Inspection contractors survey masts, bridges and roofs with small crews that travel by van and often walk the last stretch. They need a folding inspection quadcopter of the 850 mm class with a three-axis gimbal camera: zoom, thermal and wide-angle views, and a rangefinder. One person must carry it, open it and launch it without tools. Some crews will hang their own payload in place of the camera, so the mount must take more than our camera weighs.

Crews fly in rain, land hard on rough ground and bump into structures. They already own battery packs and chargers, so the aircraft must take that pack and let it be changed between flights with gloves on. A failed motor controller must be replaceable on site with hand tools, without opening the body.

The maker is a small precision machine shop with two assemblers. All tooling for the product together may cost €40,000.

| Target or limit | Value |
|---|---|
| Yearly volume | 150 |
| Distance between diagonal rotor axes | 850 mm class |
| Folded, propellers on | within 400 x 320 x 540 mm |
| Mass with battery and camera | at most 10 kg |
| Payload on the mount | 2.7 kg, landing at 3 g |
| Hover without payload | 0.58 h |
| Camera view | straight down, 25° up, 140° to each side |
| Rain | electronics stay dry when tilted 30° any way |
| Battery pack (given) | 12S, 43.2 V, 11 Ah, 102 x 175 x 95 mm, 2.7 kg, plug in one end, four M3 threads in the other, a groove along one side |
| Payload fixing (given) | four M3 threads on a 42 mm square |
| Opening, folding, battery change | by hand |
| Production cost without battery | at most €9,000 |

**Design reasoning**

**What the brief loads onto the frame**

1. The aircraft is budgeted at 6.9 kg with its battery, plus 1.2 kg of gimbal camera: 8.1 kg. With the full 2.7 kg payload instead, it takes off at 9.6 kg, or 94 N. A 3 g landing puts 9.6 x 9.81 x 3 = 283 N on the skids and 2.7 x 9.81 x 3 = 80 N on the payload mount.

**Folding into the box**

2. The arms fold straight down. A front arm reaches 389 mm from its pivot to the end of its guard. Folded back level, a front arm would end 488 mm behind the front of the skids, against 320 or 400 mm allowed. Folded up, it would stand near 795 mm. Folded down 85°, it needs high pivots, so these lie 407 mm above ground and the roof ends at 485 mm.

3. The rotors are unequal. Four equal 558 mm discs on a square with this diagonal would leave about 42 mm between the front pair, and the camera would look up into them. I spread the front arms to 24° off square and sweep the rear ones back. The front discs then stand 222 mm apart. The price is a smaller 448 mm rear disc: the axes on each side are 516 mm apart, and radii of 279 and 224 mm leave 13 mm.

4. The front rotors stand 193 mm ahead of y = 0, near the body's middle, and the rear ones 314 mm behind it. With the mass near that line, the front pair carries 314/507 = 62%.

| Rotor | Hover at 9.6 kg | Full thrust | Hover torque | Motor, rated / peak |
|---|---|---|---|---|
| Front | 29 N | 90 N at 6,500 rpm | 2.4 x 29/90 = 0.77 N m | 0.9 / 2.4 N m |
| Rear | 18 N | 57 N at 8,000 rpm | 1.4 x 18/57 = 0.44 N m | 0.5 / 1.4 N m |

**A hinge that thrust closes**

5. Full front thrust makes 90 N x 0.338 m = 30 N m at the hinge. A hook that held this would be heavy, so thrust presses the root sleeve against a solid face of the bracket. That face lies about 19.5 mm above the pivot, which gives 30.4/0.0195 = 1,560 N. The 6 mm pin, in double shear, sees 1,560/(2 x 28.3) = 28 MPa. The latch only carries the arm's weight, threefold in a hard landing. Its hook wedges at 7.4°, which holds itself at a friction coefficient above 0.13 and takes up wear.

6. Bracket, sleeve and latch are milled from 7075. A disc spring on the pin brakes the falling arm. Two dowels aim each bracket on the core.

7. The arm is a bought carbon tube, 25 x 23 mm. At the sleeve's end it bends with 90 x 293 = 26,400 N mm over a section modulus of 435 mm³: 61 MPa. All four arms share tube, sleeve, pod and cover, which serves the cost aim.

**Blades that fold and still hold**

8. Each blade turns on a hardened 6 mm pin held at both ends. At full speed a front blade pulls about 1,890 N, an estimate still to be tested. Beside the bush the root has two walls of 4.5 x 12 mm: 1,890/108 = 17.5 MPa on average and 42 MPa at the edge, against 100 for the moist plastic; fatigue is still to be tested. The blades are PA6-GF30, moulded round a knurled and waisted bronze bush.

**Body, battery and rain**

9. A 6 mm milled core carries the hinges and legs. A 1.9 mm deck above closes the hinge brackets into a box, and four posts hang the floor below. Carbon sheet would be lighter; laser-cut 6061 costs less and takes countersinks, so the cost aim decides.

10. The pack lies low between core and floor and slides out to the rear. A rib in the tray lets it in one way up, its socket floats 0.7 mm each way, and a quarter-turn catch holds it.

11. A fan under the lid's grille cools the electronics, so rain enters there too. A tray below catches it, and two pipes lead it aft through the keels. With the nose 35° up, water at the rear wall stands 47 x tan 35° = 33 mm above the spouts' mouths; the wall's rim lies 34 mm above them. At the sides, bare air slots, the 2 mm gap between deck and roof and the roof's notches over the front latches would face the rain at 30°. So each slot has a hood 2 mm deep, flush with core and deck to clear the folded arms: rain that just misses its lip strikes the panel 2/tan 30° = 3.5 mm lower, and the slot ends 1.4 mm below the lip. Foam gaskets, 3 mm squeezed to 2.1 mm, fill the gap, and the roof is solid behind the notches.

12. The covers are printed in PA12. Thirteen moulds at even €5,000 each would cost €65,000, beyond the tooling limit. That money goes into seven small moulds: four blades, two guards and the foot.

**A steady camera**

13. The gimbal hangs on eight silicone dampers, 80/8 = 10 N each in a hard landing with the payload centred. Four posts catch it after 2 mm if they fail. Its upper plate bolts to the given 42 mm square.

14. Each axis has a direct motor of 0.15 N m, 0.3 peak. Gears would add play to the picture. Even for the whole 1.2 kg, 0.15 N m holds an imbalance of 0.15/(1.2 x 9.81) = 13 mm, and an 80 g weight in the head trims it. Two thin bearings stand 9 mm apart in each drive, preloaded with 35 N.

**Leads through moving joints**

15. Each arm has its own harness, which bends round a 16 mm spool on the pivot and has slack in the tube. It ends at a controller in the pod, behind a cover with four screws. The 24 V, data and video leads run through the hollow gimbal shafts and along grooves in the arms.

**How the shop makes it**

- Milled 6061: core, leg sockets, tees, pods and covers, gimbal arm and yoke, drive bases, camera face and back, idler plate. Inside corners are rounded for the cutter.
- Milled 7075: hinge brackets, root sleeves, latches, propeller hubs and hub plates.
- Laser-cut: deck and floor in 6061; damper plates in 5052, which bends at a 2 mm radius; pad caps; silicone and foam gaskets.
- Turned: posts, pivot pins, blade bushes, drive bells and shafts.
- Printed PA12: shells, lid, bands, side panels, battery door, catch and tray, rain tray, receiver stand, aerial mounts, camera housing.
- Moulded: EPDM feet and guards, PA6-GF30 blades.
- Others: bent drain pipes, wound latch springs, an FR4 power board.
- Bought: motors, speed controllers, carbon tubes, bearings, dampers, cameras, avionics, fan and fasteners.

**Order of assembly and service**

1. Press the dowels into the core; fit leg sockets and brackets.
2. Build the gimbal from yaw to camera, plugging each driver before the next link covers it.
3. Build the belly with pipes, floor, tray and posts; hang the gimbal on it and screw the belly to the core.
4. Fit the legs, then the finished arms and latches.
5. Fit power board, converter, bands, side panels, deck, roof gaskets and avionics, then the roof.
6. Slide in the battery, calibrate, and fit the propellers last.

A controller changes by its pod cover alone, unless its short has also blown the arm's fuse, which isn't in the model yet. A whole arm needs roof and deck off to reach its plug.

**Check against the brief**

| Target | Verdict |
|---|---|
| 850 mm class | met: 849 mm |
| Folded size | met: about 345 x 285 x 485 mm, within 400 x 320 x 540 mm |
| Mass up to 10 kg | to be tested: budget 8.1 kg |
| Payload 2.7 kg at 3 g | to be tested: 80 N on the dampers, or on the floor's standoffs if it is screwed straight to them |
| Hover 0.58 h | to be tested: 700 W x 0.58 h = 406 Wh, 85% of 475 Wh |
| Hard landing on rough ground | to be tested: all 283 N on one skid's end make 283 x 117/166 = 199 MPa in its tube; the strength of tube and tee must be worked out first |
| Bumps into structures | missed: the front blades reach 279 mm from their axis, the guards only 51 mm, so a turning blade strikes first. The rotors need hoops, unless the buyer settles for spare blades: still to be asked |
| Camera view | missed in part: the gimbal travels 90° down, 30° up and 160° to each side, but a leg crosses the picture near 115°, a skid does when it looks about 45° down to the side, and the rotors do when it looks up to the side. Question to the buyer, to be answered before release: may the pilot turn the aircraft to see past them? |
| Rain at 30° | not met yet: the roof's tray is laid out for 35°, and hoods, gaskets and closed notches shield the air slots and the roof's edge, but the slots that the latches lie in and the cable ways below them run through the brackets into the body, so water can creep in there. Upright gaps beside each bracket, about 1 mm to the side panel and 2 mm to the band, also face the rain at 30°. Before release latch slots and cable ways need seals that leave latches and leads free to move, and the gaps need foam strips that keep clear of the pivot pins and nuts; rain and cooling are then to be tested |
| Given pack and payload fixing | met: tray and core leave 102.5 x 96 mm for the pack, and four M3 standoffs stand on the 42 mm square; each pack needs a rear door of its own, screwed to its four threads |
| Folding and battery change by hand | met: four latches lift 6° and a catch turns 90°, without tools; with gloves to be tested: the pack's handle has 64 x 20 mm of finger room, but the pull of its socket isn't known |
| Controller changed on site | met: four screws and its plugs, and the fuse still to be added if that has blown; it is stuck to the cover, so both are changed together |
| 150 a year, tooling €40,000 | not costed: only seven moulds; the hours of the two assemblers are still to be worked out |
| €9,000 | not costed; served by printed covers, aluminium sheet and common arm parts |

Trade-offs I accept:
- The front guards' rubber fins brush about 1.5 mm over the skids near the end of the fold.
- The flight controller limits the total to 90 A, so all four rotors cannot give full thrust together.

Three gaps I don't accept. The first: the arm circuits have no fuses of their own, so a short in a harness could start a fire. Before release each arm must get one near the power board, changeable without opening the body and sized to open before the leads burn but never at the motor's peak current, as that would bring the aircraft down. Still to be worked out are a holder for 50.4 V that can be reached from outside, and a rating between the 45 A peak of a front motor and what its 14 AWG leads can stand. The model still lacks these fuses, as well as the seals at latches and cable ways and beside the brackets. The second: the gimbal must be centred before folding, as one front pod passes its pitch drive by about 1 mm, but without power it swings free, so it needs a clip. The third: the guards' lips clear the turning motor bells by only 1 mm. If a bump can push them up, a pin in the pod must replace them. Clip and pin aren't drawn yet.

design.py (build123d, millimetres) builds the pieces and their assembly, and ends with product, the parts list, where each made piece names the folder of its shop programs. Its other words: bodies: what moves as one, the first standing still; joins: how the copies of a body hold; joints: a tree, each at 0 in the pose drawn; stops: copies that meet at the end of a range; followers: pushed along until they touch; springs: their two ends; cables: drawn only; order: each copy with the way it comes from, and how far; show: about six seconds of the product at work; limbs: a latch, tab or flap that bends as part of its piece; yearly: how many are made in a year; spec: the ratings, loads, sizes and flows of such a product; drives: what moves each axis; tools: tool points with their payload; balances: it walks, flies, swims or balances. Part 1 of 5:

FILE: design.py
"""Folding inspection quadcopter, 850 mm class, with a three-axis gimbal camera. The nose points to -y."""

import functools
import math

from build123d import *


# ---- Screws: clearance holes, and the seats of heat-set inserts
CLEAR = {2: 2.4, 2.5: 2.9, 3: 3.4, 4: 4.5}
PITCH = {2: 0.4, 2.5: 0.45, 3: 0.5, 4: 0.7}
INSERT_D, INSERT_L = 4, 4
GLUE_GAP = 0.1  # play in bonded seats
LEAD_IN = 0.5  # chamfer of tube seats
PIN_LEAD_IN = 0.3  # chamfer of pins and their holes
PIN_GRIP = 0.02  # holes for pressed m6 pins are reamed this much under
PILOT_PLAY = 0.03  # of a spigot in its bore
SOFT_GRIP = 0.4  # grommets are this much larger than their holes
CORD_GRIP, PHASE_GRIP, BUNG_GRIP = 1, 0.6, 1.9  # and seals this much: each is squeezed by 11 to 15%
SPACER_D = 6  # plain M3 spacers
WIDE_WASHER = (9, 3.2, 0.8)  # ISO 7093 M3

# ---- Skeleton
PIVOT_Z = 407
FRONT_PIVOT, FRONT_SWEEP = (81, -55), -24
REAR_PIVOT, REAR_SWEEP = (93, 41), 54
ARM_L = 338  # pivot to rotor axis
TUBE_RISE = 5  # tube axis over the pivot
FOLD = 85  # degrees down
ROTOR_PARK = (2.5, 6, 1, 0)  # where each propeller stands
LEG_Y = -18.5
LEG_LEAN = 10
SKID_X = 132
SKID_Z = 15
GIMBAL_Y = -72  # yaw axis
CAMERA_Z = 146  # roll and pitch axes
PITCH_AHEAD = 6  # the pitch axis lies ahead of the yaw axis

# ---- Body
WALL = 1.8
BODY_X = 67
NOSE_X = 50
NOSE_Y = -117
NOSE_CROWN = 4
FLANK_Y = -100
HIP_Y = 86
TAIL_X = 57
TAIL_Y = 104
KEEL_Z = 276
BELLY_Z = 281
BAND_Z0 = 387
BAND_Z1 = 435
LID_Z = 476
ROOF_Z = 487
UPPER_LEAN, LOWER_LEAN = 8, 9  # the nose draws back toward roof and keel
PANEL_X = 40
PANEL_DEPTH = 2.2  # its rim is bevelled at 45 degrees
UPPER_PANEL_Z = 441
LOWER_PANEL_Z = 380
BROW, CHIN = ((-100, LID_Z), (-116, 465)), ((-116, 294), (-101, BELLY_Z))
RIDGE_FRONT, RIDGE_REAR = (49, -88, 485), (49, 96, 476.5)
KEEL_FRONT, KEEL_REAR = (52, -83, KEEL_Z), (52, 96, KEEL_Z)
ROOF_FACETS = [
    (RIDGE_FRONT, RIDGE_REAR, (0, 96, 476.5)),
    (RIDGE_FRONT, (0, -88, 485), (50, -111.5, 471.5)),
    (RIDGE_FRONT, RIDGE_REAR, (BODY_X, -80, 475.5)),
    (RIDGE_FRONT, (50, -111.5, 471.5), (BODY_X, -95, 465)),
    (RIDGE_REAR, (0, 96, 476.5), (50, TAIL_Y, 464)),
    (RIDGE_REAR, (BODY_X, 78, 467), (TAIL_X, TAIL_Y, 456)),
]
KEEL_FACETS = [
    (KEEL_FRONT, (0, -83, KEEL_Z), (50, -110, 289)),
    (KEEL_FRONT, KEEL_REAR, (BODY_X, 0, 291)),
    (KEEL_FRONT, (50, -110, 289), (BODY_X, -92, 294)),
    (KEEL_REAR, (0, 96, KEEL_Z), (50, TAIL_Y, 284)),
]
WAIST_X, WAIST_Y = 63, (-66, 62)  # the flanks are hollowed for the folded arms
SPONSON_X = 80
SPONSON_Y = (-77, 62)
SPONSON_RAKE = 7.5
SPONSON_Z = (444, 452)
SHELL_SCREWS = [(s * 73, y) for y in (-75.5, 59) for s in (1, -1)]
SHELL_SEAT_Z = 437
SPONSON_ROOM = (-38, 50)  # hollow from y, to y: the rest is solid, and closes the notches over the front latches
ROOF_GASKET = 3  # closed-cell foam, squeezed to 2.1 between deck and roof
LID_T = 3
LID_END = 95.5
LID_PIN_Y = -95.5
LID_PIN_D = 2
LID_PIN_L = 16
LID_WINDOW = (14, 31.5)  # each pin is laid in here and pushed outward
SCOOP = (26, 86, 458)  # width, front and floor of the finger room under the lid's end
LID_GAP = 0.4
LID_SLOT = (31, -86, -47)  # x, from y, to y
HATCH = (32, -42, 76)  # half width, from y, to y
COAMING = (1.2, 1)  # width and height of the rim that keeps rain out of the hatch
GRILLE_Y = -68
GRILLE_D = 42
GRILLE_SLOT = 2.4
GRILLE_PITCH = 4.6
GRILLE_SLOTS = 9
LID_SNAP = (14, 1.5, 0.7)  # width, thickness and play of the tongue that keeps the lid shut; no magnet lies near the compass
LID_BARB = (0.8, 462)  # bite and height of its barb: 10 N bend it, and 20 N lift the lid
LID_SNAP_BEND = 6.5  # degrees
FAN_SIZE = 40
FAN_T = 10
FAN_PITCH = 32
FAN_BORE = 38
FAN_HUB = 20
FAN_Z = 455
RAIN_TRAY = (50, -101, -44)  # half width, from y, to y: under grille, inlets and hinge
RAIN_Z, RAIN_WALL, RAIN_SEAT_Z = (435, 447), 1.2, 452  # its floor falls 14 degrees from the rear to the spouts
RAIN_SADDLE = (33, -79, -88)  # half width, front and foot of the floor's rise over the radio
RAIN_RIM = (461, -62, 470.5)  # height in front, where it steps up, and height behind: it drains at 35 degrees of tilt any way
DRAIN, DRAIN_BEND = (6.5, 5.5), 16  # a pipe from each front corner of the tray runs aft in a keel
DRAIN_X, DRAIN_Y, DRAIN_Z = 46, -92, (281.5, 434.5)
DRAIN_TAIL = (76, 40, 15)  # y, fall and length of its end, 165 from the gimbal's yaw axis and 50 outside its sweep
DRAIN_SADDLES = (-60, 50)
DRAINS = [(s * DRAIN_X, DRAIN_Y) for s in (1, -1)]
SPOUT = (5.1, 3.4, 6.5)  # outside, bore and length
FRONT_BAND_SCREWS = [(42, -103), (-42, -103)]
REAR_BAND_SCREWS = [(44, 91), (-44, 91)]
TAB_T = 3
SIDE_PANEL_X = 84
SIDE_PANEL_Y = -11.5
SIDE_PANEL_L = 51
PEG_X = 81.5
PEG_PITCH = 21
PEG_D = 3
AERIAL_X = 85
AERIAL_Y = 78
AERIAL_Z = (423, 443)
AERIAL_WAY = (3.8, 438.5, 6)  # bore, height and bend radius of the lead's way
AERIAL_D = 7
AERIAL_L = 114
AERIAL_SCREW_Z = (412, 419)
AERIAL_PAD_T = 2
CATCH_Z = 395
CATCH_SPACER = 6
CATCH_T = CATCH_SPACER - 0.6  # the rest is for its wave washer
CATCH_W = 14
CATCH_REACH = 19
CATCH_TURN, CATCH_LUG = 90, (5, 4)  # a quarter turn; size and height of its stop
PLUNGER, PLUNGER_BALL = (6, 7), 5
DETENT_R, DETENT_D = 11.5, 3.2  # the ball clicks into a dimple at locked and at open
DETENT_SINK = (PLUNGER_BALL - math.sqrt(PLUNGER_BALL ** 2 - DETENT_D ** 2)) / 2
SWITCH_AT = (30, 415)

# ---- Frame
CORE_Z = 385
CORE_T = 6
CORE_POCKET = 4
CORE_TOP = CORE_Z + CORE_T
DECK_Z = 431
DECK_T = 1.9
FLOOR_TOP = 288
FLOOR_T = 2.66
FLOOR_END = 88
DECK_TOP, FLOOR_Z = DECK_Z + DECK_T, FLOOR_TOP - FLOOR_T
POSTS = [(s * 55.5, y) for y in (-70, 64) for s in (1, -1)]
POST_D = 6
POST_THREAD = 8
POST_L = CORE_Z - FLOOR_TOP
FLOOR_SINK, BELLY_SCREWS = 6.72, [(s * 30, y) for y in (-10, 80) for s in (1, -1)]
BATTERY, BATTERY_Y = (102, 175, 95), -78  # 12S lithium-ion pack, and its front end
RAIL = (10, 1)  # width and height: the pack slides clear of the floor's screws
BATTERY_Z = FLOOR_TOP + RAIL[1]
RAMP = (86, 101.5, 2)  # from y, to y and fall of the rails' noses: they end below the sill of the mouth
KEY, KEY_Z = (2.5, 3), 297  # a rib on one fence and a groove in the pack let it in one way up
TRAY_PEG_D, TRAY_PEGS = 6, [(51.5, 0), (-51.5, 0)]
HANDLE, HANDLE_Z = (64, 20, 6), (328, 342)  # width and depth of the room for fingers, and the bar round it
BATTERY_PAD, BATTERY_PAD_X = (8, 80, 1.5), 44.5  # foam under the core, squeezed by a third
PLUG, PLUG_L = (30, 12), 16  # the socket's body
PLUG_FLANGE, PLUG_SCREW_X = (47, 16, 4), 19  # on the pack's side, sunk in the bulkhead
PLUG_FLOAT, PLUG_END_PLAY = 0.7, 0.3  # each way across, against 0.55 that pack and tray can stray, and along
PLUG_LEAD_IN = (1.2, 0.8)  # chamfers of the socket's mouth and of the pack's plug
PLUG_SCREW = (4, 7, 3, 3.8, 0.8)  # shoulder screw 4 x 4, M3: shoulder length, head diameter and height, thread length and relief
SHOULDER_D = 4
PLUG_Z = 312
BULKHEAD_W, BULKHEAD_T = 60, PLUG_FLANGE[2] + PLUG_SCREW[0]
FENCE_FRONT = 5
FENCE_T = 6.5
FENCE_H = 12
DOOR_T, DOOR_SCREWS = 2.4, [(s * 38, z) for z in (304, 367) for s in (1, -1)]
BOARD = (76, 88)
BOARD_Y = -10
BOARD_T = 1.6
BOARD_LIFT = 10
BOARD_HOLES = (64, 76)
BOARD_Z, BOARD_CORNER = CORE_TOP + BOARD_LIFT, 3
ARM_PLUGS = [(15, -7, -35), (23.5, 14, 0)]  # x, y and heading of the board's right-hand outlets; the front ones face their hinges
XT60_PITCH, XT60_REACH = 7.2, 28  # between its contacts, and from the outlet's pins to the end of the plug's solder cups
STUD_X, STUD_Y = (6.7, 20.7), -36.5  # the board's plus and minus studs for the battery leads
CONVERTER_PLUG = (31, 29)
POWER_PLUGS = [(x, 40.3) for x in (12, -15, -1.5)]  # two for the flight controller, one for the radio
CONVERTER = (46, 28, 14)
CONVERTER_Y = 74
CONVERTER_PITCH = 54
CONTROLLER, CONTROLLER_Y = (50, 62, 16), -6
RADIO = (60, 30, 12)
RADIO_Y = -62
RECEIVER = (44, 30, 13)
RECEIVER_Y = 49
STAND = (20, 1.6, 8)  # height, wall and foot of the stand that keeps the compass 55 from the converter
STAND_PEGS = [(s * 17, RECEIVER_Y) for s in (1, -1)]
FUSE, FUSE_AT = (11, 20, 9), (-33, 26)  # holder of the payload's fuse, under the lid
PAD_T = 1.5
DECK_WINDOW = (36, 48, -30, 14)  # the signal leads rise here

# ---- Arm hinge: x along the arm from the pivot, y across, z up
BRACKET_W = 32
BRACKET_BACK = -26
BRACKET_NOSE = 8.8
FORK_W = 25
FORK_BACK = -11
FORK_Z = (-12.2, 15)
BRACKET_Z = (CORE_TOP - PIVOT_Z, DECK_Z - PIVOT_Z)
BRACKET_FOOT_SCREWS = [(-17.5, 11), (-17.5, -11)]
BRACKET_DOWELS = [(-22.5, 12.5), (-22.5, -12.5)]  # in reamed holes they aim the arm within 0.07 degrees
DOWEL_D, DOWEL_L, DOWEL_RISE = 3, 10, 4.5  # pressed into the core, and standing so far out of it
BRACKET_TOP_SCREWS = [(x, s * 12.2) for x in (-15, 4) for s in (1, -1)]
CHEEK_POCKET = 1.2
CABLE_WAY = (18, 10)  # an XT60 plug passes
CABLE_WAY_Z = 6
WAY_R = 3.3  # corners of the cable ways
PIVOT_D = 6  # H7, with an f7 pin
PIVOT_PLAY = 0.02
PIVOT_HEAD_D = 9  # H7 in the open cheek
PIVOT_KEY = (4, 2.6, 3.2)  # hexagon socket, its depth and its drilled depth
PIVOT_NUT = (4, 7, 4)  # high nut UNI 5587 M4: thread, flats and height
PIVOT_END = PIVOT_NUT[2] + 0.4  # the pin's threaded end
PIVOT_NECK, PIVOT_CENTRE = (2.9, 1.1), 1.6  # thread relief, and the centre hole in its tip
NUT_POCKET = (12, 7.1, 1.6)  # keeps the nut from turning
PIVOT_SPRING = (12, 6.2, 0.8, 0.9)  # disc spring, fitted: its 950 N brake the arm with 1.3 N m
SPOOL_D = 16  # the leads bend round it, at three times their diameter
BUSH_D = 8  # flanged plain bearing 6 x 8 x 4
BUSH_L = 4
BUSH_GRIP = 0.03  # r6 in H7
BUSH_FLANGE_D = 12
BUSH_FLANGE_T = 1
SLEEVE_AF = 30  # octagon, across flats
SLEEVE_X = (9, 45)
LIP_X = 12  # the latch hooks behind this
LIP_Z = 25
SLEEVE_WAY = (13, 17)  # an XT60 plug passes
LIP_W = 22
LUG_R = 6.5
LUG_Y = (7, 10.6)
PIVOT_HEAD_T = BRACKET_W / 2 - LUG_Y[1] - BUSH_FLANGE_T
PIVOT_L = BRACKET_W - PIVOT_HEAD_T - NUT_POCKET[2]
LUG_TOP = 13.5
TUBE_D = 25  # carbon tube 25 x 23
TUBE_WALL = 1
TUBE_PLAY = 0.05
SLIT = 1.6
SLIT_END = 20
CROSS_SCREW_X = 26
SLEEVE_SLOT = (27, 20, 4.5)  # x, length, width
SLEEVE_GROOVE, SLEEVE_GROOVE_DEPTH = [(37, 0.5), (32.5, 5.5)], 0.5  # x, z of its ends, on each flank
PINCH = (41, -13.2)  # x, z of the clamping screw
PINCH_R = 3.6
PINCH_W = 11
SILL_X = (TUBE_RISE - SLEEVE_AF / 2 - FORK_Z[0] * math.cos(math.radians(FOLD))) / math.sin(math.radians(FOLD))  # the folded sleeve lies on it
LATCH_W = 16
LATCH_PLAY = 0.3
LATCH_PIN = (-21, 20)
LATCH_PIN_D = 3
LATCH_FLOOR = 12
LATCH_LIFT = 6  # degrees
LATCH_NOTCH_X = -6
HOOK_BITE = 2.4
HOOK_TAPER = 16  # degrees; 7.4 more than the line from pin to lip, so the spring wedges the arm tight, and the wedge locks itself
LATCH_WEAR = 0.8  # room under the latch: the hook can sink 1.8 further, and takes up 0.23 of play
SPRING_X = -12
SPRING_D = 4.5
SPRING_WIRE = 0.6
SPRING_L = 10
SPRING_FREE = 13.5
SPRING_COILS = 6

# ---- Motor pod: the origin is where the rotor axis crosses the tube axis
POD_X = (-57, 31)
POD_W = 42
POD_CORNER = 4
POD_TOP = -5
POD_SEAM = -18
POD_BOTTOM = -31
POD_ROOF = 3
POD_WALL = 2
POD_END_WALL = 6
COVER_FLOOR = 2.2
COVER_CHAMFER = 2.5
GASKET_T = 1
GASKET_GAP = 0.8  # the height of the cover's four bosses: a squeeze of 20%
COVER_BOSS_D = 5
COVER_SCREWS = [(x, s * 16) for x in (-51.5, 25.5) for s in (1, -1)]
COVER_SEAT = -27.5
COVER_THREAD = 7.5
CLAMP_X = (-92, -46)
CLAMP_TOE = -38
CLAMP_R = 14.8
TUBE_END = -48
CLAMP_SLIT_END = -52
CLAMP_SCREWS = [(-85, 18), (-85, -18)]
CLAMP_EAR_R = 3.6
CLAMP_EAR_Z = (-6, 3.5)
CLAMP_SLOT = (-70, 26, 4)  # x, length, width
POD_SCREW_X = -86  # a cross screw under the clamp sets the rotor upright
MOTOR_PCD = 30  # 4 x M4 of the motor's base
LEAD_WAY = (-22, 14, 6)  # x, length and width of the slot for the phase leads
ARM_LEADS = [(3.6, 3.2, "red"), (-3.6, 3.2, "black"), (0, 2, "white")]  # y, diameter and colour: a 14 AWG pair and the signal pair
PHASE_LEADS, PHASE_D = (-3.5, 0, 3.5), 2.6
BUNG_X = (-76, -68)  # seals the tube and grips its leads
ESC, ESC_X = (56, 26, 10), -12
ESC_SOCKET_X, ESC_SOCKETS = 2, [(8, 4), (-8, 3.5), (0, 3)]  # y and bore: plus and minus differ, and the signal plug is keyed
TIP_Z = -12
TIP_FINS = 10
TIP_FLOOR = 3.5
TIP_SPACER = 3  # the screw clamps through it
TIP_BORE = 9.4
TIP_RIBS = (1.5, 4, 6.5, 9)
TIP_LIP = 1  # the lip lies on the pod, under the rim of the motor's bell
TIP_CREST_X = 4  # the upright fin starts here, clear of the bell
TIP_L = 20
TIP_FIN = [(8.5, 5), (9.5, 11), (TIP_L - 6, 15.5), (TIP_L - 5, 10), (TIP_L - 1, 12), (TIP_L, 9.5), (TIP_L - 4.5, 5)]  # x, radius
FRONT_BELL_D = 66
REAR_BELL_D = 60
BELL_Z = (2, 31)
MOTOR_H = 34
MOTOR_SHAFT_D = 8
HUB_Z = POD_TOP + MOTOR_H
HUB_PLATE_T = 3
HUB_BAR_T = 4
HUB_CROWN = 1.5
HUB_L = 68
HUB_W = 20
HUB_SCREW_PITCH = 18  # 2 x M3 of the motor's bell
BLADE_PIVOT = 24
BLADE_PIN_D, BLADE_PIN_L = 6, 20  # hardened; pressed into the plate, and a slip fit in the hub, which it centres
BLADE_PIN_SEAT = 3.2
BLADE_PIN_SUNK = 4  # in the plate it stands on a shoulder, so it is shut in at both ends
HUB_BOSS = (8.5, 1.8)  # diameter and height of the bosses under the plate that hold these shoulders
BLADE_BUSH_D, BLADE_BUSH_PLAY = 12, 0.03  # bronze, knurled and moulded into the blade's eye
BLADE_BUSH_WAIST = (10.4, 2)  # diameter and width of the groove that keys it along the pin
HUB_SEAT = 18.6
HUB_SPIGOT = 1.5
WASHER_T = 0.5
# At full speed a front blade pulls 1890 N and a rear one 1430 N: 42 and 32 MPa at the edge of the eye, against 100 for moist PA6-GF30, and 12 hovering
ROOT_T = 12
ROOT_R = 10.5
HUB_BLOCK = (18, 2 * (BLADE_PIVOT - ROOT_R - 0.3))  # between the two roots
HUB_GAP = WASHER_T + ROOT_T + 0.6  # the rest is for the wave washer
ROOT_DRAFT = 0.1  # on each half of the root
NECK_L = 12
ROOT_CORE = (8.5, 4, 3.5)  # the root is cored out from below: radius left round the bush, side walls and roof
ROOT_CORE_L = (39, 20)  # front and rear
PAD_L, PAD_Y, PAD_H = (45, 24), (-8, 5), 0.4  # the flat pad from the root onto the blade: front and rear length, edges and height at its end
BLADE_Z = HUB_Z + HUB_PLATE_T + WASHER_T + ROOT_T / 2
# Blade rows: distance from the pivot, leading edge, trailing edge, pitch angle, thickness, rise. 22 x 6.5 and 17.5 x 6 inch.
FRONT_BLADE = [(9, -7.5, 7.5, 0, 3.2, 0), (18, -13, 8.5, 2, 3.3, 0), (29, -17, 8.5, 8, 3.8, 0), (39, -26, 9, 12, 3.8, 0), (54, -26, 10, 12.5, 3.8, 0),
               (130, -22, 13, 10, 3.2, 1.5), (232, -16, 12, 6, 2.1, 5), (255, -12, 6, 5.5, 1.6, 6)]
REAR_BLADE = [(9, -7.5, 7.5, 0, 3.6, 0), (18, -10.5, 10.5, 4, 3.8, 0), (32, -13, 14, 11, 3.8, 0), (68, -14, 27, 15, 3.6, 0), (98, -14, 15, 12, 3, 0.6),
              (145, -12, 9, 8.5, 2.3, 1.8), (200, -10, 5.5, 6, 1.6, 3)]
BLADE_SECTIONS, CAMBER = 24, 0.04
BLADE_EDGE = 1.1  # blunt enough for the mould to fill

# ---- Landing gear: z along the leg from the skid's axis
LEG_D = 20  # carbon tube 20 x 17
SKID_D = 16  # carbon tube 16 x 14
SKID_L = 270
LEG_FOOT = 11
LEG_L = (CORE_Z - SKID_Z) / math.cos(math.radians(LEG_LEAN))  # to the core's underside
SOCKET_D = 26
SOCKET_L = 47
SOCKET_BORE = 32
SOCKET_EAR = (19, 10, 20)  # reach, width, height
SOCKET_PINCH = [(15.6, 5), (15.6, 15)]
SPOT_FACE = 6
LEG_SCREW_Z, LEG_SCREW_R = (17, 12), 12.1  # cross screws in tee and socket set the skid fore and aft
SOCKET_SCREWS = [(-7.5, 0), (4.5, 7), (4.5, -7)]
TEE_D = 25
TEE_H = 42
TEE_W = 21
TEE_L = 36
TEE_SHOULDER = 10
TEE_EAR = (10, 9)  # width, height
TEE_PINCH_Y = 14.8
TEE_SLIT = 22
FOOT_D = 30
FOOT_L = 44
FOOT_GROOVES = (15, 28)
FOOT_GRIP = 0.8

# ---- Gimbal
MOUNT_PITCH = 42
MOUNT_LIFT = 9
DROP_SPACER, DROP_HOLE = (4.5, 3.2, 18), 7.5  # anti-drop posts hang free through the lower spider, and catch it after 2 mm
BLISTER = (9, 20, 48, 266)  # half width, from y, to y and underside of the payload socket's housing
WEEP_D, WEEP_Y = 3, (24.5, 43.5)  # a hole at each end of its floor lets rain out, nose up or down
COUPLING_D, COUPLING_Z, COUPLING_L = 9, 273, (18, 35)  # the payload's socket and the plug before it
SPIDER_T = 1.9
SPIDER_BEND = 22
SPIDER_BEND_R = 2
SPIDER_NECK = 12
UPPER_SPIDER_R = 48.5
UPPER_SPIDER_REACH = 24.5
LOWER_SPIDER_REACH = 16.5
DAMPER_PITCH = 21
DAMPER_LOBE = 21
DAMPER_NECK = 10
DAMPER_D = 15
DAMPER_GAP = 12
DRIVE_D = 41
DRIVE_L = 22
DRIVE_FLANGE = 6.5
DRIVE_GAP = 0.5
DRIVE_END = 4
DRIVE_TUBE_D = 19
DRIVE_TUBE_Z = 17.5
DRIVE_LIP_Z = (8.5, 12)  # between the two bearings
DRIVE_SPRING = (14.8, 13.2, 1.5)  # fitted; its 35 N press the outer rings apart, and their retaining compound cures under this preload
DRIVE_SPACER_D = 11.4  # between the inner rings
DRIVE_LIP_D = 13.2
DRIVE_RECESS = (26.6, 2)  # diameter and depth, for the driver's chips
DRIVER, DRIVER_Z = (27.4, 8, 1.2), 0.4  # the driver board, and its seat
DRIVER_SOCKET, DRIVER_SOCKET_X = (4.5, 8, 3.2), (-10.5, 6.6)  # inlet and outlet
DRIVER_PLUG, DRIVER_PLUG_IN = (6, 6.6, 2), 3.5  # three poles at 2 mm pitch; it passes every shaft, slot and groove
PAYLOAD_LEADS = [(-1.4, 1.5, "red"), (0, 1.2, "grey"), (1.4, 1.5, "black")]  # place, diameter and colour: an AWG 20 pair, and data between
VIDEO_LEAD = (1.2, 1.4, -2.9)  # a shielded pair that passes the drivers by: diameter, place in the shafts and place in the grooves
BASE_SPIGOT, BASE_POCKET = (29, 1.5), 4.2  # centres a drive's base, in a pocket that takes the driver's plugs
BELL_SPIGOT = (14, 0.8)
STOP_R, STOP_PIN, STOP_LUG = 9.2, (2, 6), 3  # pins in a bell meet a lug on its base, 4 degrees outside the range
STOP_HOLES = [(180,), (65, -65), (140, -20)]  # degrees round the bell: the yaw, roll and pitch drives each use their own
DRIVE_BELL_BORE = 38.6
DRIVE_STATOR_D = 33
DRIVE_STACK = (7.7, 15.7)  # from z, to z
DRIVE_BASE_PCD = 34
DRIVE_BELL_PCD = 26
DRIVE_LEAD_R = 12
DRIVE_LEAD_D = 2.5
DRIVE_BEARING, IDLER_BEARING = (10, 15, 4), (4, 9, 4)  # 6700 and 684
DRIVE_SEAT_D = DRIVE_BEARING[1] + 0.02  # for retaining compound
SHAFT_BORE = 7  # hexagon
LINER_BORE = 6  # slit, and pushed in after the plug has passed
SHAFT_HEAD_D = 11.5
SHAFT_HEAD_T = 2.5
SHAFT_PITCH = 0.75
SHAFT_END = DRIVE_L + 0.6
ARM_W = 16
ARM_T = 8
ARM_KNEES = (48, 38)  # y of the upper bend, z of the lower one
ARM_BEND_R = 10
YOKE_BACK = 66
YOKE_T = 8
YOKE_H = 18
YOKE_SIDE_T = 7  # on the pitch drive
YOKE_KNEE = (28, 24)  # where its slant starts in y, and how far it runs in x
YOKE_TOE = 8
GROOVE_W = 4  # the leads lie in a groove along each arm, under a cord
GROOVE_FLOOR = 2.2  # past the arm's middle
GROOVE_START = 17.5  # from a drive's axis
CORD_T = 3
PAD_WAY = (7.4, 2, 15.8)  # the width of a drive pad's slot, the floor under it, and its reach from the axis
BASE_GRIP, BELL_GRIP = 5, 4.5  # under the heads of the drives' screws
CAP_D, CAP_T = 40, 0.76
HEAD_X = (-48, 59)
HEAD_Y = (-60, 45)
HEAD_Z = (-35, 35)
HEAD_STEP = (-20, -13, 32)  # the roof steps down between these two x, to this z
HEAD_SPINE = 7  # behind the face the step lies this much further to the right
HEAD_WALL = 2
HEAD_R = 4
SIDE_COVER = (-42, 30, 24, 1)  # from y, to y, half height and rise of the cover round the pitch drive
FACE_T = 4
FACE_SPIGOT = 7
BEZEL_H = 3
BEZEL_W = 2.4
BACK_T = 2.5
BACK_SEAM = 38  # the back is a cap from here on
BACK_RIM, BACK_LIP, BACK_GRIP = 4.5, 1, 3  # width of the seam's land, the lip outside its gasket, and the metal under the screws
BACK_GASKET, FACE_GASKET = (2, 1.4), (1.5, 1)  # closed-cell foam, free and fitted
VENT, VENT_AT = (10, 0.3, 3), (15, 10)  # a membrane over a hole in the floor lets damp out
COLLAR = (1.6, 1)  # width and height of the step round the zoom and wide bezels
FIN_H = 4
FIN_PITCH = 6
FIN_GAP = 4
ZOOM = (-15.5, -7.5, 50)  # x, z and window diameter
THERMAL = (37, -12.5, 35)
WIDE = (-35, 23, 14)
RANGER = (30, 20.5, 29, 16)  # x, z, width and height of the window
RANGER_SCREWS = [(10.5, 20.5), (49.5, 20.5)]
GLASS_T = 1.5
FACE_SCREW_Y, FACE_SCREW_Z = HEAD_Y[0] + 3.8, (-24, 21)
BACK_BORE, BACK_SCREWS = 4.8, [(-43, -30), (54, -30), (-43, 30), (54, 27)]
MODULE_SCREWS = [(ZOOM[0], -30), (ZOOM[0], 10), (THERMAL[0], -36), (THERMAL[0], -14)]
BALANCE, BALANCE_X = (17, 38, 16), 45.5  # brings the head's centre of mass toward its axes
IDLER_SEAT = (IDLER_BEARING[1] + 0.02, 2, 7)  # bore for retaining compound, and the thickness and bore of its lip
IDLER_PLATE = 32
IDLER_T = 2
IDLER_BOSS = (14, 3)
IDLER_SCREWS = [(0, 12), (0, -12)]
IDLER_PIN = (8, 7, 3, 7, 1.5)  # shoulder screw 4 x 8, M3: shoulder length, head diameter and height, thread length and relief
IDLER_WASHER = (6, 2.7, 0.5)  # ISO 7089 M2.5

CUT, KEEP = Mode.SUBTRACT, Mode.INTERSECT
UP, DOWN, AFT, FORE, RIGHT, LEFT = (0, 0, 1), (0, 0, -1), (0, 1, 0), (0, -1, 0), (1, 0, 0), (-1, 0, 0)


def sin(degrees):
    return math.sin(math.radians(degrees))


def cos(degrees):
    return math.cos(math.radians(degrees))


def grid(across, along, centre=(0, 0)):
    return [(centre[0] + s * across / 2, centre[1] + t * along / 2) for t in (-1, 1) for s in (1, -1)]


def circle_of(diameter, count=4, start=45):
    return [(diameter / 2 * cos(start + 360 * k / count), diameter / 2 * sin(start + 360 * k / count)) for k in range(count)]


def both_sides(half):
    """A closed outline from its half at positive first coordinates."""
    return half + [(-p[0], *p[1:]) for p in reversed(half)]


def on(place, x=0, y=0, z=0):
    return (place * Pos(x, y, z)).position


def plan_spots(places, points):
    return [tuple(on(place, *p))[:2] for place in places for p in points]


# ---- Where the links stand. Arms: front right, front left, rear right, rear left.
HINGES = [Pos(s * x, y, PIVOT_Z) * Rot(0, 0, 90 - s * (90 - sweep)) for (x, y), sweep in ((FRONT_PIVOT, FRONT_SWEEP), (REAR_PIVOT, REAR_SWEEP))
          for s in (1, -1)]
OPEN = (1, -1, -1, 1)  # the cheek of each hinge that faces the side panel, where a key reaches the pivot pin
PODS = [hinge * Pos(ARM_L, 0, TUBE_RISE) for hinge in HINGES]
ROTORS = [pod * Rot(0, 0, park) for pod, park in zip(PODS, ROTOR_PARK)]
LEGS = [Pos(s * SKID_X, LEG_Y, SKID_Z) * Rot(0, 0, 90 - 90 * s) * Rot(0, -LEG_LEAN, 0) for s in (1, -1)]
LEG_TOPS = [Pos(on(leg, z=LEG_L)) * Rot(0, 0, turn) for leg, turn in zip(LEGS, (0, 180))]
HEAD = Pos(0, GIMBAL_Y - PITCH_AHEAD, CAMERA_Z)
UPPER_SPIDER_Z = FLOOR_Z - MOUNT_LIFT
BEND_RUN = (SPIDER_BEND_R + SPIDER_T) * sin(SPIDER_BEND)
BEND_DROP = (SPIDER_BEND_R + SPIDER_T) * (1 - cos(SPIDER_BEND))
LOWER_SPIDER_R = UPPER_SPIDER_R + (UPPER_SPIDER_REACH - LOWER_SPIDER_REACH) * cos(SPIDER_BEND) - (SPIDER_T + DAMPER_GAP) * sin(SPIDER_BEND)
LOWER_SPIDER_Z = UPPER_SPIDER_Z - (UPPER_SPIDER_REACH - LOWER_SPIDER_REACH) * sin(SPIDER_BEND) - (SPIDER_T + DAMPER_GAP) * cos(SPIDER_BEND)
YAW_Z = LOWER_SPIDER_Z - SPIDER_T - DRIVE_L - CAMERA_Z  # underside of the yaw drive over the camera's axis
ROLL_Y = YOKE_BACK + YOKE_T
DRIVES = [HEAD * Pos(0, PITCH_AHEAD, YAW_Z), HEAD * Pos(0, ROLL_Y, 0) * Rot(-90, 0, 0), HEAD * Pos(HEAD_X[0], 0, 0) * Rot(0, -90, 0)]  # yaw, roll, pitch
YOKE_X = (HEAD_X[0] - DRIVE_L, HEAD_X[1] + IDLER_T + IDLER_BOSS[1] + 1)  # inner faces of its two arms
DRIVER_PLUG_X = [x + DRIVER_SOCKET[0] / 2 - DRIVER_PLUG_IN for x in DRIVER_SOCKET_X]
DRIVER_PLUG_Z = DRIVER_Z - DRIVER[2] - DRIVER_SOCKET[2] + 0.4 + DRIVER_PLUG[2] / 2
BELL_TURNS, DRIVER_TURNS = (0, 0, -90), (90, 180, 90)  # on each drive's axis: these set the stops, and point the drivers' outlets along the arms
PADS = [Plane((0, PITCH_AHEAD, YAW_Z - ARM_T), AFT, DOWN), Plane((0, ROLL_Y + DRIVE_L + ARM_T, 0), UP, AFT), Plane((YOKE_X[0] - YOKE_SIDE_T, 0, 0), AFT, LEFT)]  # capped faces
YAW_PAD, ROLL_PAD = Plane((0, PITCH_AHEAD, YAW_Z), AFT, UP), Plane((0, ROLL_Y, 0), LEFT, AFT)  # the drives' bases stand on these
CRANK = [(PITCH_AHEAD, YAW_Z - ARM_T / 2), (ARM_KNEES[0], YAW_Z - ARM_T / 2), (ROLL_Y + DRIVE_L + ARM_T / 2, ARM_KNEES[1]), (ROLL_Y + DRIVE_L + ARM_T / 2, 0)]  # y, z
ARM_GROOVE = [(CRANK[0][0] + GROOVE_START, CRANK[0][1]), *CRANK[1:3], (CRANK[3][0], GROOVE_START)]
YOKE_GROOVE = [(YOKE_X[0] - YOKE_SIDE_T / 2, GROOVE_START), (YOKE_X[0] - YOKE_SIDE_T / 2, YOKE_KNEE[0] + 1.3), (YOKE_X[0] + YOKE_KNEE[1] - 1.8, YOKE_BACK
    + YOKE_T / 2), (-GROOVE_START, YOKE_BACK + YOKE_T / 2)]
YOKE_HOLLOW = [(DRIVE_D / 2 + 6, YOKE_BACK + YOKE_T / 2), (YOKE_X[1] + YOKE_T / 2, YOKE_BACK + YOKE_T / 2), (YOKE_X[1] + YOKE_T / 2, 12)]  # for lightness
POD_CORNERS = [(x, y) for y, x in both_sides([(POD_W / 2 - POD_CORNER, POD_X[0]), (POD_W / 2, POD_X[0] + POD_CORNER), (POD_W / 2, POD_X[1] - POD_CORNER),
                                              (POD_W / 2 - POD_CORNER, POD_X[1])])]
SOCKET_TOP = Plane((0, 0, SOCKET_L), (cos(LEG_LEAN), 0, -sin(LEG_LEAN)), (sin(LEG_LEAN), 0, cos(LEG_LEAN)))
SOCKET_SPOTS = plan_spots(LEG_TOPS, SOCKET_SCREWS)
MOUNT_SPOTS = grid(MOUNT_PITCH, MOUNT_PITCH, (0, GIMBAL_Y))
BOARD_SPOTS = grid(*BOARD_HOLES, (0, BOARD_Y))
OUTLETS = [Pos(s * x, y) * Rot(0, 0, 90 - s * (90 - heading)) for x, y, heading in ARM_PLUGS for s in (1, -1)]  # on the board; plus lies at +y
CONVERTER_SPOTS = [(s * CONVERTER_PITCH / 2, CONVERTER_Y) for s in (1, -1)]
PEG_SPOTS = grid(2 * PEG_X, PEG_PITCH, (0, SIDE_PANEL_Y))
PLUG_SPOTS = [(s * PLUG_SCREW_X, PLUG_Z) for s in (1, -1)]
PLUG_SEAT = BATTERY_Y - PLUG_END_PLAY - PLUG_FLANGE[2]  # the back of the socket's flange
FAN_SPOTS = grid(FAN_PITCH, FAN_PITCH, (0, GRILLE_Y))
BLADE_PINS, HUB_SCREWS = ([(0, y), (0, -y)] for y in (BLADE_PIVOT, HUB_SCREW_PITCH / 2))
CATCH = Location(Plane((0, TAIL_Y, CATCH_Z), LEFT, AFT))


# ---- Planes and sketches
def level(z=0):
    """Sketch in x, y; it grows toward +z."""
    return Plane.XY.offset(z)


def wall_y(y=0):
    """Sketch in x, z; it grows toward -y."""
    return Plane.XZ.offset(-y)


def wall_x(x=0):
    """Sketch in y, z; it grows toward +x."""
    return Plane.YZ.offset(x)


def outline(plane, corners):
    """A polygon; a corner's third number is its radius."""
    edges, ends = [], []
    for before, corner, after in zip(corners[-1:] + corners[:-1], corners, corners[1:] + corners[:1]):
        at = Vector(corner[:2])
        back, ahead = (Vector(before[:2]) - at).normalized(), (Vector(after[:2]) - at).normalized()
        radius, half = (corner[2] if len(corner) > 2 else 0), back.get_angle(ahead) / 2
        reach = radius * cos(half) / sin(half)
        ends.append((at + back * reach, at + ahead * reach))
        if radius:
            edges.append(Edge.make_three_point_arc(ends[-1][0], at + (back + ahead).normalized() * (radius / sin(half) - radius), ends[-1][1]))
    edges += [Edge.make_line(a[1], b[0]) for a, b in zip(ends, ends[1:] + ends[:1]) if (a[1] - b[0]).length > 1e-6]
    with BuildSketch(plane) as sketch:
        make_face(edges)
    return sketch.sketch


def panel(plane, a0, a1, b0, b1, radius=0):
    with BuildSketch(plane) as sketch, Locations(((a0 + a1) / 2, (b0 + b1) / 2)):
        if radius:
            RectangleRounded(abs(a1 - a0), abs(b1 - b0), radius)
        else:
            Rectangle(abs(a1 - a0), abs(b1 - b0))
    return sketch.sketch


def discs(plane, diameter, spots=((0, 0),), bore=0):
    with BuildSketch(plane) as sketch, Locations(*spots):
        Circle(diameter / 2)
        if bore:
            Circle(bore / 2, mode=CUT)
    return sketch.sketch


def slots(plane, length, width, spots=((0, 0),), turn=0):
    with BuildSketch(plane) as sketch, Locations(*spots):
        SlotOverall(length, width, rotation=turn)
    return sketch.sketch


def bent_line(corners):
    with BuildLine() as line:
        FilletPolyline(*corners, radius=ARM_BEND_R)
    return line.wire()


def bent_bar(plane, corners, width):
    """A strip with round ends, along a line with rounded corners."""
    with BuildSketch(plane) as sketch:
        make_face(bent_line(corners).offset_2d(width / 2).edges())
    return sketch.sketch


def hexagon(plane, flats):
    with BuildSketch(plane) as sketch:
        RegularPolygon(flats / 2, 6, major_radius=False)
    return sketch.sketch


def lead_in(plane, diameter, spot=(0, 0), outward=1, width=LEAD_IN):
    """The cone that chamfers a bore's mouth; the bore opens toward the plane's outward side."""
    with BuildPart() as cone, Locations(Plane(plane.from_local_coords(spot), z_dir=plane.z_dir * -outward)):
        Cone(diameter / 2 + width, diameter / 2 - width, 2 * width, align=(Align.CENTER, Align.CENTER, Align.MIN))
    return cone.part


def cable_way(plane, sizes, height, more=0):
    """A cable way across an arm, grown by more."""
    width, high = (size + more for size in sizes)
    return panel(plane, -width / 2, width / 2, height - high / 2, height + high / 2, WAY_R + more / 2)


def half_section(corners):
    """Radius and height, to be revolved about z."""
    return outline(Plane.XZ, corners)


# ---- Shells
def plan(z, inset=0, lean=0):
    """The body's outline at height z, with the nose drawn back by lean."""
    half = [(NOSE_X - 0.45 * inset, NOSE_Y + inset + lean), (BODY_X - inset, FLANK_Y + 0.4 * inset + lean), (BODY_X - inset, HIP_Y - 0.3 * inset),
            (TAIL_X - 0.6 * inset, TAIL_Y - inset)]
    corners = both_sides(half)
    with BuildSketch(level(z)) as sketch:
        with BuildLine():
            Polyline(*corners)
            ThreePointArc(corners[-1], (0, corners[0][1] - NOSE_CROWN), corners[0])
        make_face()
    return sketch.sketch


def facet_planes(facets, inset):
    """The planes of the facets on both sides, facing outward."""
    for corners in facets:
        for s in (1,) if any(c[0] == 0 for c in corners) else (1, -1):
            a, b, c = (Vector(s * x, y, z) for x, y, z in corners)
            normal = (b - a).cross(c - a)
            yield Plane(a, z_dir=normal if normal.dot(a - Vector(0, 0, CORE_Z)) > 0 else -normal).offset(-inset)


def nose_panel(edge_z, end_z, rim_z, tip_z, lean, inset):
    """The sunken panel of the nose, from its edge at height edge_z to end_z."""
    def back(z):
        return lean * (z - rim_z) / (tip_z - rim_z)

    half, rim = PANEL_X - 2 + inset, edge_z + math.copysign(PANEL_DEPTH + 0.2, rim_z - edge_z)
    floor = NOSE_Y - NOSE_CROWN * (1 - (PANEL_X / NOSE_X) ** 2) + PANEL_DEPTH + inset
    with BuildPart() as recess:
        loft([outline(level(z), both_sides([(half, floor + 1 + back(z)), (half + 10, floor - 9 + back(z))])) for z in (rim, end_z)], ruled=True)
        loft([plan(z, inset + depth, back(z)) for z, depth in ((rim, -0.2), (edge_z, PANEL_DEPTH), (tip_z, PANEL_DEPTH))], ruled=True, mode=CUT)
    return recess.part


@functools.cache
def upper_form(inset):
    with BuildPart() as form:
        loft([plan(BAND_Z1, inset), plan(ROOF_Z, inset, UPPER_LEAN)], ruled=True)
        for plane in facet_planes(ROOF_FACETS, inset):
            split(bisect_by=plane, keep=Keep.BOTTOM)
        floor = LID_Z - (inset + LID_T if inset else 0)
        extrude(outline(wall_y(TAIL_Y + 1), both_sides([(PANEL_X + inset, floor), (PANEL_X + inset, LID_Z + 0.2), (PANEL_X + inset + 6, ROOF_Z + 1)])), 240,
                mode=CUT)  # trough between the ridges
        brow = [(y + 0.6 * inset, z - 0.8 * inset) for y, z in BROW]
        extrude(outline(wall_x(0), [*brow, (brow[1][0], ROOF_Z), (brow[0][0], ROOF_Z)]), PANEL_X + inset, both=True, mode=CUT)
        add(nose_panel(UPPER_PANEL_Z - inset, ROOF_Z - 1, BAND_Z1, ROOF_Z, UPPER_LEAN, inset), mode=CUT)
    return form.part


@functools.cache
def lower_form(inset):
    with BuildPart() as form:
        loft([plan(BAND_Z0, inset), plan(KEEL_Z + inset, inset, LOWER_LEAN)], ruled=True)
        for plane in facet_planes(KEEL_FACETS, inset):
            split(bisect_by=plane, keep=Keep.BOTTOM)
        chin = [(y + 0.65 * inset, z + 0.75 * inset) for y, z in CHIN]
        extrude(outline(wall_x(0), [chin[0], (chin[1][0], BELLY_Z + inset), (TAIL_Y + 1, BELLY_Z + inset), (TAIL_Y + 1, KEEL_Z - 1), (chin[0][0], KEEL_Z - 1)]),
                PANEL_X + inset, both=True, mode=CUT)  # belly between the keels
        add(nose_panel(LOWER_PANEL_Z + inset, BELLY_Z, BAND_Z0, KEEL_Z, LOWER_LEAN, inset), mode=CUT)
        for s in (1, -1):
            waist = [(WAIST_X - inset, WAIST_Y[0] + 4 - inset / 2), (BODY_X + 2 - inset, WAIST_Y[0] - 2 - inset / 2), (BODY_X + 2 - inset, WAIST_Y[1] + 2
                + inset / 2), (WAIST_X - inset, WAIST_Y[1] - 4 + inset / 2)]
            extrude(outline(level(BELLY_Z), [(s * x, y) for x, y in waist]), BAND_Z0 - KEEL_Z, mode=CUT)
    return form.part


def sponson_plan(z, s):
    return outline(level(z), [(s * (BODY_X - 1), SPONSON_Y[0] - SPONSON_RAKE), (s * SPONSON_X, SPONSON_Y[0]), (s * SPONSON_X, SPONSON_Y[1]),
                              (s * (BODY_X - 1), SPONSON_Y[1] + SPONSON_RAKE)])

def sponson(s):
    """The shoulder along the upper shell, over the hinges."""
    with BuildPart() as shoulder:
        extrude(sponson_plan(BAND_Z1, s), SPONSON_Z[1] - BAND_Z1)
        section = [(BODY_X - 2, BAND_Z1), (SPONSON_X + 1, BAND_Z1), (SPONSON_X + 1, SPONSON_Z[0] - 0.5), (BODY_X - 2, SPONSON_Z[1])]
        extrude(outline(wall_y(0), [(s * x, z) for x, z in section]), 100, both=True, mode=KEEP)
    return shoulder.part


def hatch(z, more=0):
    return panel(level(z), -HATCH[0] - more, HATCH[0] + more, HATCH[1] - more, HATCH[2] + more, 6 + more)


def pin_window(z, s):
    return panel(level(z), s * LID_WINDOW[0], s * LID_WINDOW[1], LID_PIN_Y - LID_PIN_D / 2 - 0.3, LID_PIN_Y + LID_PIN_D / 2 + 0.3)


def make_upper_shell():
    seat, pad, (scoop, scoop_y, scoop_z), (way, way_z, _) = LID_Z - LID_T, FAN_Z + FAN_T, SCOOP, AERIAL_WAY
    with BuildPart() as room:
        add(upper_form(WALL))
        extrude(discs(level(pad), FAN_BORE + 4, [(0, GRILLE_Y)]), 30, mode=CUT)  # fan duct
        extrude(discs(level(pad), 7.5, FAN_SPOTS), 30, mode=CUT)
        extrude(panel(level(sum(LID_BARB)), -LID_SNAP[0] / 2 - 3, LID_SNAP[0] / 2 + 3, HATCH[2], HATCH[2] + 3), 30, mode=CUT)  # strike of the lid's barb
        extrude(panel(level(seat - 5.5), -NOSE_X - 1, NOSE_X + 1, LID_PIN_Y - 5.5, LID_PIN_Y + 5.5), 30, mode=CUT)  # hinge beam
        extrude(panel(level(scoop_z - WALL), -scoop / 2 - WALL, scoop / 2 + WALL, scoop_y - WALL, TAIL_Y + 9, 3 + WALL), 30, mode=CUT)
        hollow = [(SPONSON_X - WALL, BAND_Z1), (SPONSON_X - WALL, SPONSON_Z[0] - 1), (BODY_X - 3, SPONSON_Z[1] - 2)]
        extrude(outline(wall_y(SPONSON_ROOM[1]), both_sides(hollow)), SPONSON_ROOM[1] - SPONSON_ROOM[0])
    with BuildPart() as shell:
        add(upper_form(0))
        add([sponson(1), sponson(-1)])
        add(room.part, mode=CUT)
        extrude(discs(level(DECK_TOP), 6.5, SHELL_SCREWS), BAND_Z1 - DECK_TOP)  # feet on the deck
        extrude(discs(level(DECK_TOP), CLEAR[3], SHELL_SCREWS), 10, mode=CUT)
        extrude(discs(level(SHELL_SEAT_Z), 6.2, SHELL_SCREWS), 20, mode=CUT)
        extrude(panel(level(seat), -PANEL_X + 0.1, PANEL_X - 0.1, LID_PIN_Y - LID_T - LID_GAP, LID_END + LID_GAP), 4, mode=CUT)  # the lid's bed
        extrude(panel(level(scoop_z), -scoop / 2, scoop / 2, scoop_y, TAIL_Y + 9, 3), 30, mode=CUT)
        extrude(hatch(seat, COAMING[0]), COAMING[1])
        extrude(discs(wall_x(0), 2 * (LID_T + LID_GAP) - 0.1, [(LID_PIN_Y, seat)]), PANEL_X - 0.1, both=True, mode=CUT)
        extrude(discs(wall_x(0), LID_PIN_D + GLUE_GAP, [(LID_PIN_Y, seat)]), PANEL_X + LID_PIN_L / 2, both=True, mode=CUT)
        extrude(hatch(pad), 20, mode=CUT)
        for s in (1, -1):  # air inlets under the lid's slots, and windows that also drain the hinge
            extrude(pin_window(pad, s), seat - pad, mode=CUT)
            extrude(panel(level(pad), s * LID_SLOT[0], s * (PANEL_X - 1), *LID_SLOT[1:]), seat - pad, mode=CUT)
        extrude(discs(level(pad), FAN_BORE, [(0, GRILLE_Y)]), 20, mode=CUT)
        extrude(discs(level(pad), 2.3, FAN_SPOTS), 20, mode=CUT)
        for hinge in HINGES[:2]:  # room for the front latches
            extrude(hinge * panel(level(BRACKET_Z[1]), LATCH_NOTCH_X - 2, 14, -LATCH_W / 2 - 1, LATCH_W / 2 + 1), 10.5, mode=CUT)
        for s in (1, -1):  # notches for the aerial leads, open to the seam
            extrude(slots(wall_x(s * BODY_X), 2 * (way_z - BAND_Z1) + way, way, [(AERIAL_Y, BAND_Z1)], 90), 4, both=True, mode=CUT)
    return shell.part


def make_lid():
    seat, half, root, (width, thick, play), (bite, tip) = LID_Z - LID_T, PANEL_X - LID_GAP, LID_Z - WALL, LID_SNAP, LID_BARB
    back, rise = HATCH[2] - play, bite + play
    tongue = [(back - thick, root), (back - thick, tip - 2.5), (back, tip - 2.5), (back + rise, tip), (back, tip + rise), (back, root)]  # ramped both ways
    with BuildPart() as lid:
        extrude(panel(level(seat), -half, half, LID_PIN_Y, LID_END), LID_T)
        extrude(discs(wall_x(0), 2 * LID_T, [(LID_PIN_Y, seat)]), half, both=True)  # knuckle
        extrude(hatch(seat, COAMING[0] + 0.8), LID_T - WALL, mode=CUT)
        for s in (1, -1):
            extrude(panel(level(seat), s * LID_SLOT[0], s * PANEL_X, *LID_SLOT[1:]), LID_T, mode=CUT)
            extrude(discs(wall_x(s * half), LID_PIN_D + 0.3, [(LID_PIN_Y, seat)]), -s * 9, mode=CUT)
            extrude(pin_window(seat - LID_T, s), LID_T + LID_PIN_D / 2 + 0.15, mode=CUT)
        with BuildSketch(level(seat)), Locations((0, GRILLE_Y)):
            with GridLocations(GRILLE_PITCH, 0, GRILLE_SLOTS, 1):
                Rectangle(GRILLE_SLOT, GRILLE_D)
            Circle(GRILLE_D / 2, mode=KEEP)
        extrude(amount=LID_T, mode=CUT)
        extrude(outline(wall_x(0), tongue), width / 2, both=True)
    return lid.part


def tray_form(inset):
    (half, y0, y1), (low, high), (saddle, front, foot), top = RAIN_TRAY, RAIN_Z, RAIN_SADDLE, RAIN_RIM[2]
    floor = [(y0, low + 4), (DRAIN_Y - 3, low), (DRAIN_Y + 3, low), (y1, high - 0.5)]
    rise = [(foot - inset / 2, low - 1), (foot - inset / 2, low + inset), (front - inset / 2, high + inset), (y1 + 1, high + inset), (y1 + 1, low - 1)]
    with BuildPart() as form:
        extrude(outline(wall_x(0), [*((y, z + inset) for y, z in floor), (y1, top), (y0, top)]), half, both=True)
        extrude(panel(level(low), inset - half, half - inset, y0 + inset, y1 - inset, 5 - inset), top - low, mode=KEEP)
        extrude(outline(wall_x(0), rise), saddle + inset, both=True, mode=CUT)
    return form.part


def make_rain_tray():
    # Hangs on the fan's screws; the air spills over its front rim, and the rain runs out by a spout in each front corner
    (half, y0, _), low, (rim, step, top), (spout, bore, length) = RAIN_TRAY, RAIN_Z[0], RAIN_RIM, SPOUT
    with BuildPart() as room:
        add(tray_form(RAIN_WALL))
        extrude(discs(level(low), 8.6, FAN_SPOTS), FAN_Z - low, mode=CUT)
    with BuildPart() as tray:
        add(tray_form(0))
        add(room.part, mode=CUT)
        extrude(panel(level(rim), -half, half, y0, step), top - rim, mode=CUT)
        extrude(discs(level(low), spout, DRAINS), -length)
        chamfer(tray.edges().group_by(Axis.Z)[0], PIN_LEAD_IN)
        extrude(discs(level(rim), bore, DRAINS), low - length - rim, mode=CUT)
        extrude(discs(level(low), 6, FAN_SPOTS), RAIN_SEAT_Z - low, mode=CUT)
        extrude(discs(level(low), CLEAR[3], FAN_SPOTS), FAN_Z - low, mode=CUT)
    return tray.part


def drain_end(short=0):
    knee, fall, length = DRAIN_TAIL
    return knee + (length - short) * cos(fall), DRAIN_Z[0] - (length - short) * sin(fall)


def make_drain_pipe():
    with BuildPart() as pipe:
        with BuildLine(wall_x(0)) as path:
            FilletPolyline((DRAIN_Y, DRAIN_Z[1]), (DRAIN_Y, DRAIN_Z[0]), (DRAIN_TAIL[0], DRAIN_Z[0]), drain_end(), radius=DRAIN_BEND)
        sweep(discs(level(DRAIN_Z[1]), DRAIN[0], [(0, DRAIN_Y)], DRAIN[1]), path.wire())
    return pipe.part


def make_receiver_stand():
    # Pegged and bonded to the deck
    (height, wall, foot), half, end = STAND, RECEIVER[0] / 2, RECEIVER_Y + RECEIVER[1] / 2
    with BuildPart() as stand:
        extrude(panel(wall_y(end), -half, half, DECK_TOP, DECK_TOP + height), RECEIVER[1])
        extrude(panel(wall_y(end), wall - half, half - wall, DECK_TOP + wall, DECK_TOP + height - wall, 3), RECEIVER[1], mode=CUT)
        extrude(panel(wall_y(end), foot - half, half - foot, DECK_TOP, DECK_TOP + wall), RECEIVER[1], mode=CUT)
        extrude(discs(level(DECK_TOP), PEG_D - 0.3, STAND_PEGS), 0.2 - DECK_T)
    return stand.part


def band(y0, y1, cheek, tabs, tab_y, posts, arms):
    """A length of the red band, with a cheek beside each hinge and tabs that lie on the core."""
    with BuildPart() as strip:
        extrude(plan(BAND_Z0), BAND_Z1 - BAND_Z0)
        extrude(plan(BAND_Z0, WALL), BAND_Z1 - BAND_Z0, mode=CUT)
        for x, y in tabs:
            extrude(panel(level(CORE_TOP), x - 5, x + 5, y - math.copysign(5, y), tab_y), TAB_T)
        extrude(panel(level(BAND_Z0), -SPONSON_X, SPONSON_X, y0, y1), BAND_Z1 - BAND_Z0, mode=KEEP)
        for s in (1, -1):
            extrude(outline(level(BAND_Z0), [(s * x, y) for x, y in cheek]), DECK_Z - BAND_Z0)
        extrude(panel(level(DECK_Z), -SPONSON_X, SPONSON_X, SPONSON_Y[0] - SPONSON_RAKE + 1, SPONSON_Y[1] + SPONSON_RAKE - 1), 5, mode=CUT)  # the deck's seat
        extrude(discs(level(CORE_TOP), CLEAR[3], tabs), TAB_T, mode=CUT)
        extrude(discs(level(DECK_Z), INSERT_D, posts), -INSERT_L - 3, mode=CUT)
        for k in arms:  # room for the pivot nuts, open below
            half, reach = PIVOT_NUT[1] / 2 + 0.7, BRACKET_W / 2 - NUT_POCKET[2] + PIVOT_END + 0.5
            extrude(HINGES[k] * panel(level(half + 1), -half, half, 0, -OPEN[k] * reach), BAND_Z0 - PIVOT_Z - half - 1, mode=CUT)
    return strip.part


def make_front_band():
    cheek = [(BODY_X - 0.5, SPONSON_Y[0] - SPONSON_RAKE + 0.3), (SPONSON_X, SPONSON_Y[0]), (SPONSON_X, -74.2), (BODY_X - 0.5, -68.2)]
    return band(NOSE_Y - 10, -70, cheek, FRONT_BAND_SCREWS, NOSE_Y - 0.2, SHELL_SCREWS[:2], (0, 1))


def make_rear_band():
    cheek = [(BODY_X - 0.5, SPONSON_Y[1] + SPONSON_RAKE - 0.3), (SPONSON_X, SPONSON_Y[1]), (SPONSON_X, 53.8), (75.6, 47.7), (BODY_X - 0.5, 52)]
    dimples = [(-DETENT_R * sin(turn), DETENT_R * cos(turn)) for turn in (0, CATCH_TURN)]
    with BuildPart() as strip:
        add(band(53, TAIL_Y + 1, cheek, REAR_BAND_SCREWS, TAIL_Y - 1, SHELL_SCREWS[2:], (2, 3)))
        extrude(panel(level(CORE_TOP), REAR_BAND_SCREWS[1][0], REAR_BAND_SCREWS[0][0], 90, TAIL_Y - 1), TAB_T)  # this rib leads the catch's pull to the screws
        extrude(discs(level(CORE_TOP), CLEAR[3], REAR_BAND_SCREWS), TAB_T, mode=CUT)
        extrude(panel(wall_y(TAIL_Y - 1), -6, 6, CORE_TOP, CATCH_Z + 5), 8)  # boss of the battery catch
        extrude(discs(wall_y(TAIL_Y), INSERT_D, [(0, CATCH_Z)]), 8, mode=CUT)
        extrude(CATCH * panel(level(), CATCH_W / 2, CATCH_W / 2 + CATCH_LUG[0], CATCH_W / 2, CATCH_W / 2 + CATCH_LUG[0]), CATCH_LUG[1])  # stops it both ways
        extrude(CATCH * discs(level(-1), 7, dimples), -2)
        extrude(CATCH * discs(level(), DETENT_D, dimples), -1, mode=CUT)
        extrude(discs(wall_y(TAIL_Y), 12.2, [SWITCH_AT]), 5, mode=CUT)
        for s in (1, -1):
            extrude(slots(wall_x(s * (BODY_X - 1)), 14, 7, [(AERIAL_Y, sum(AERIAL_SCREW_Z) / 2)], 90), -s * 5)
            extrude(discs(wall_x(s * BODY_X), 1.7, [(AERIAL_Y, z) for z in AERIAL_SCREW_Z]), -s * 6, mode=CUT)
    return strip.part


def make_side_panel():
    """Closes the frame between two hinges; its pegs stand in core and deck."""
    half, pegs = (DECK_Z - CORE_TOP) / 2, [(PEG_X - SIDE_PANEL_X, s * PEG_PITCH / 2) for s in (1, -1)]
    with BuildPart() as plate:
        extrude(panel(level(), -WALL, 0, -SIDE_PANEL_L / 2, SIDE_PANEL_L / 2), half, both=True)
        extrude(discs(level(), 4.4, pegs), half, both=True)
        extrude(discs(level(), PEG_D - 0.3, pegs), half + DECK_T - 0.2, both=True)
        for z in (-14, -7, 0, 7, 14):  # air slots, each under a hood that ends flush with core and deck
            extrude(outline(wall_y(0), [(-0.5, z + 1.4), (2, z + 0.4), (2, z + 1.6), (-0.5, z + 4.1)]), 9, both=True)
            extrude(slots(wall_x(0), 15, 2, [(0, z)]), -WALL, mode=CUT)
    return plate.part
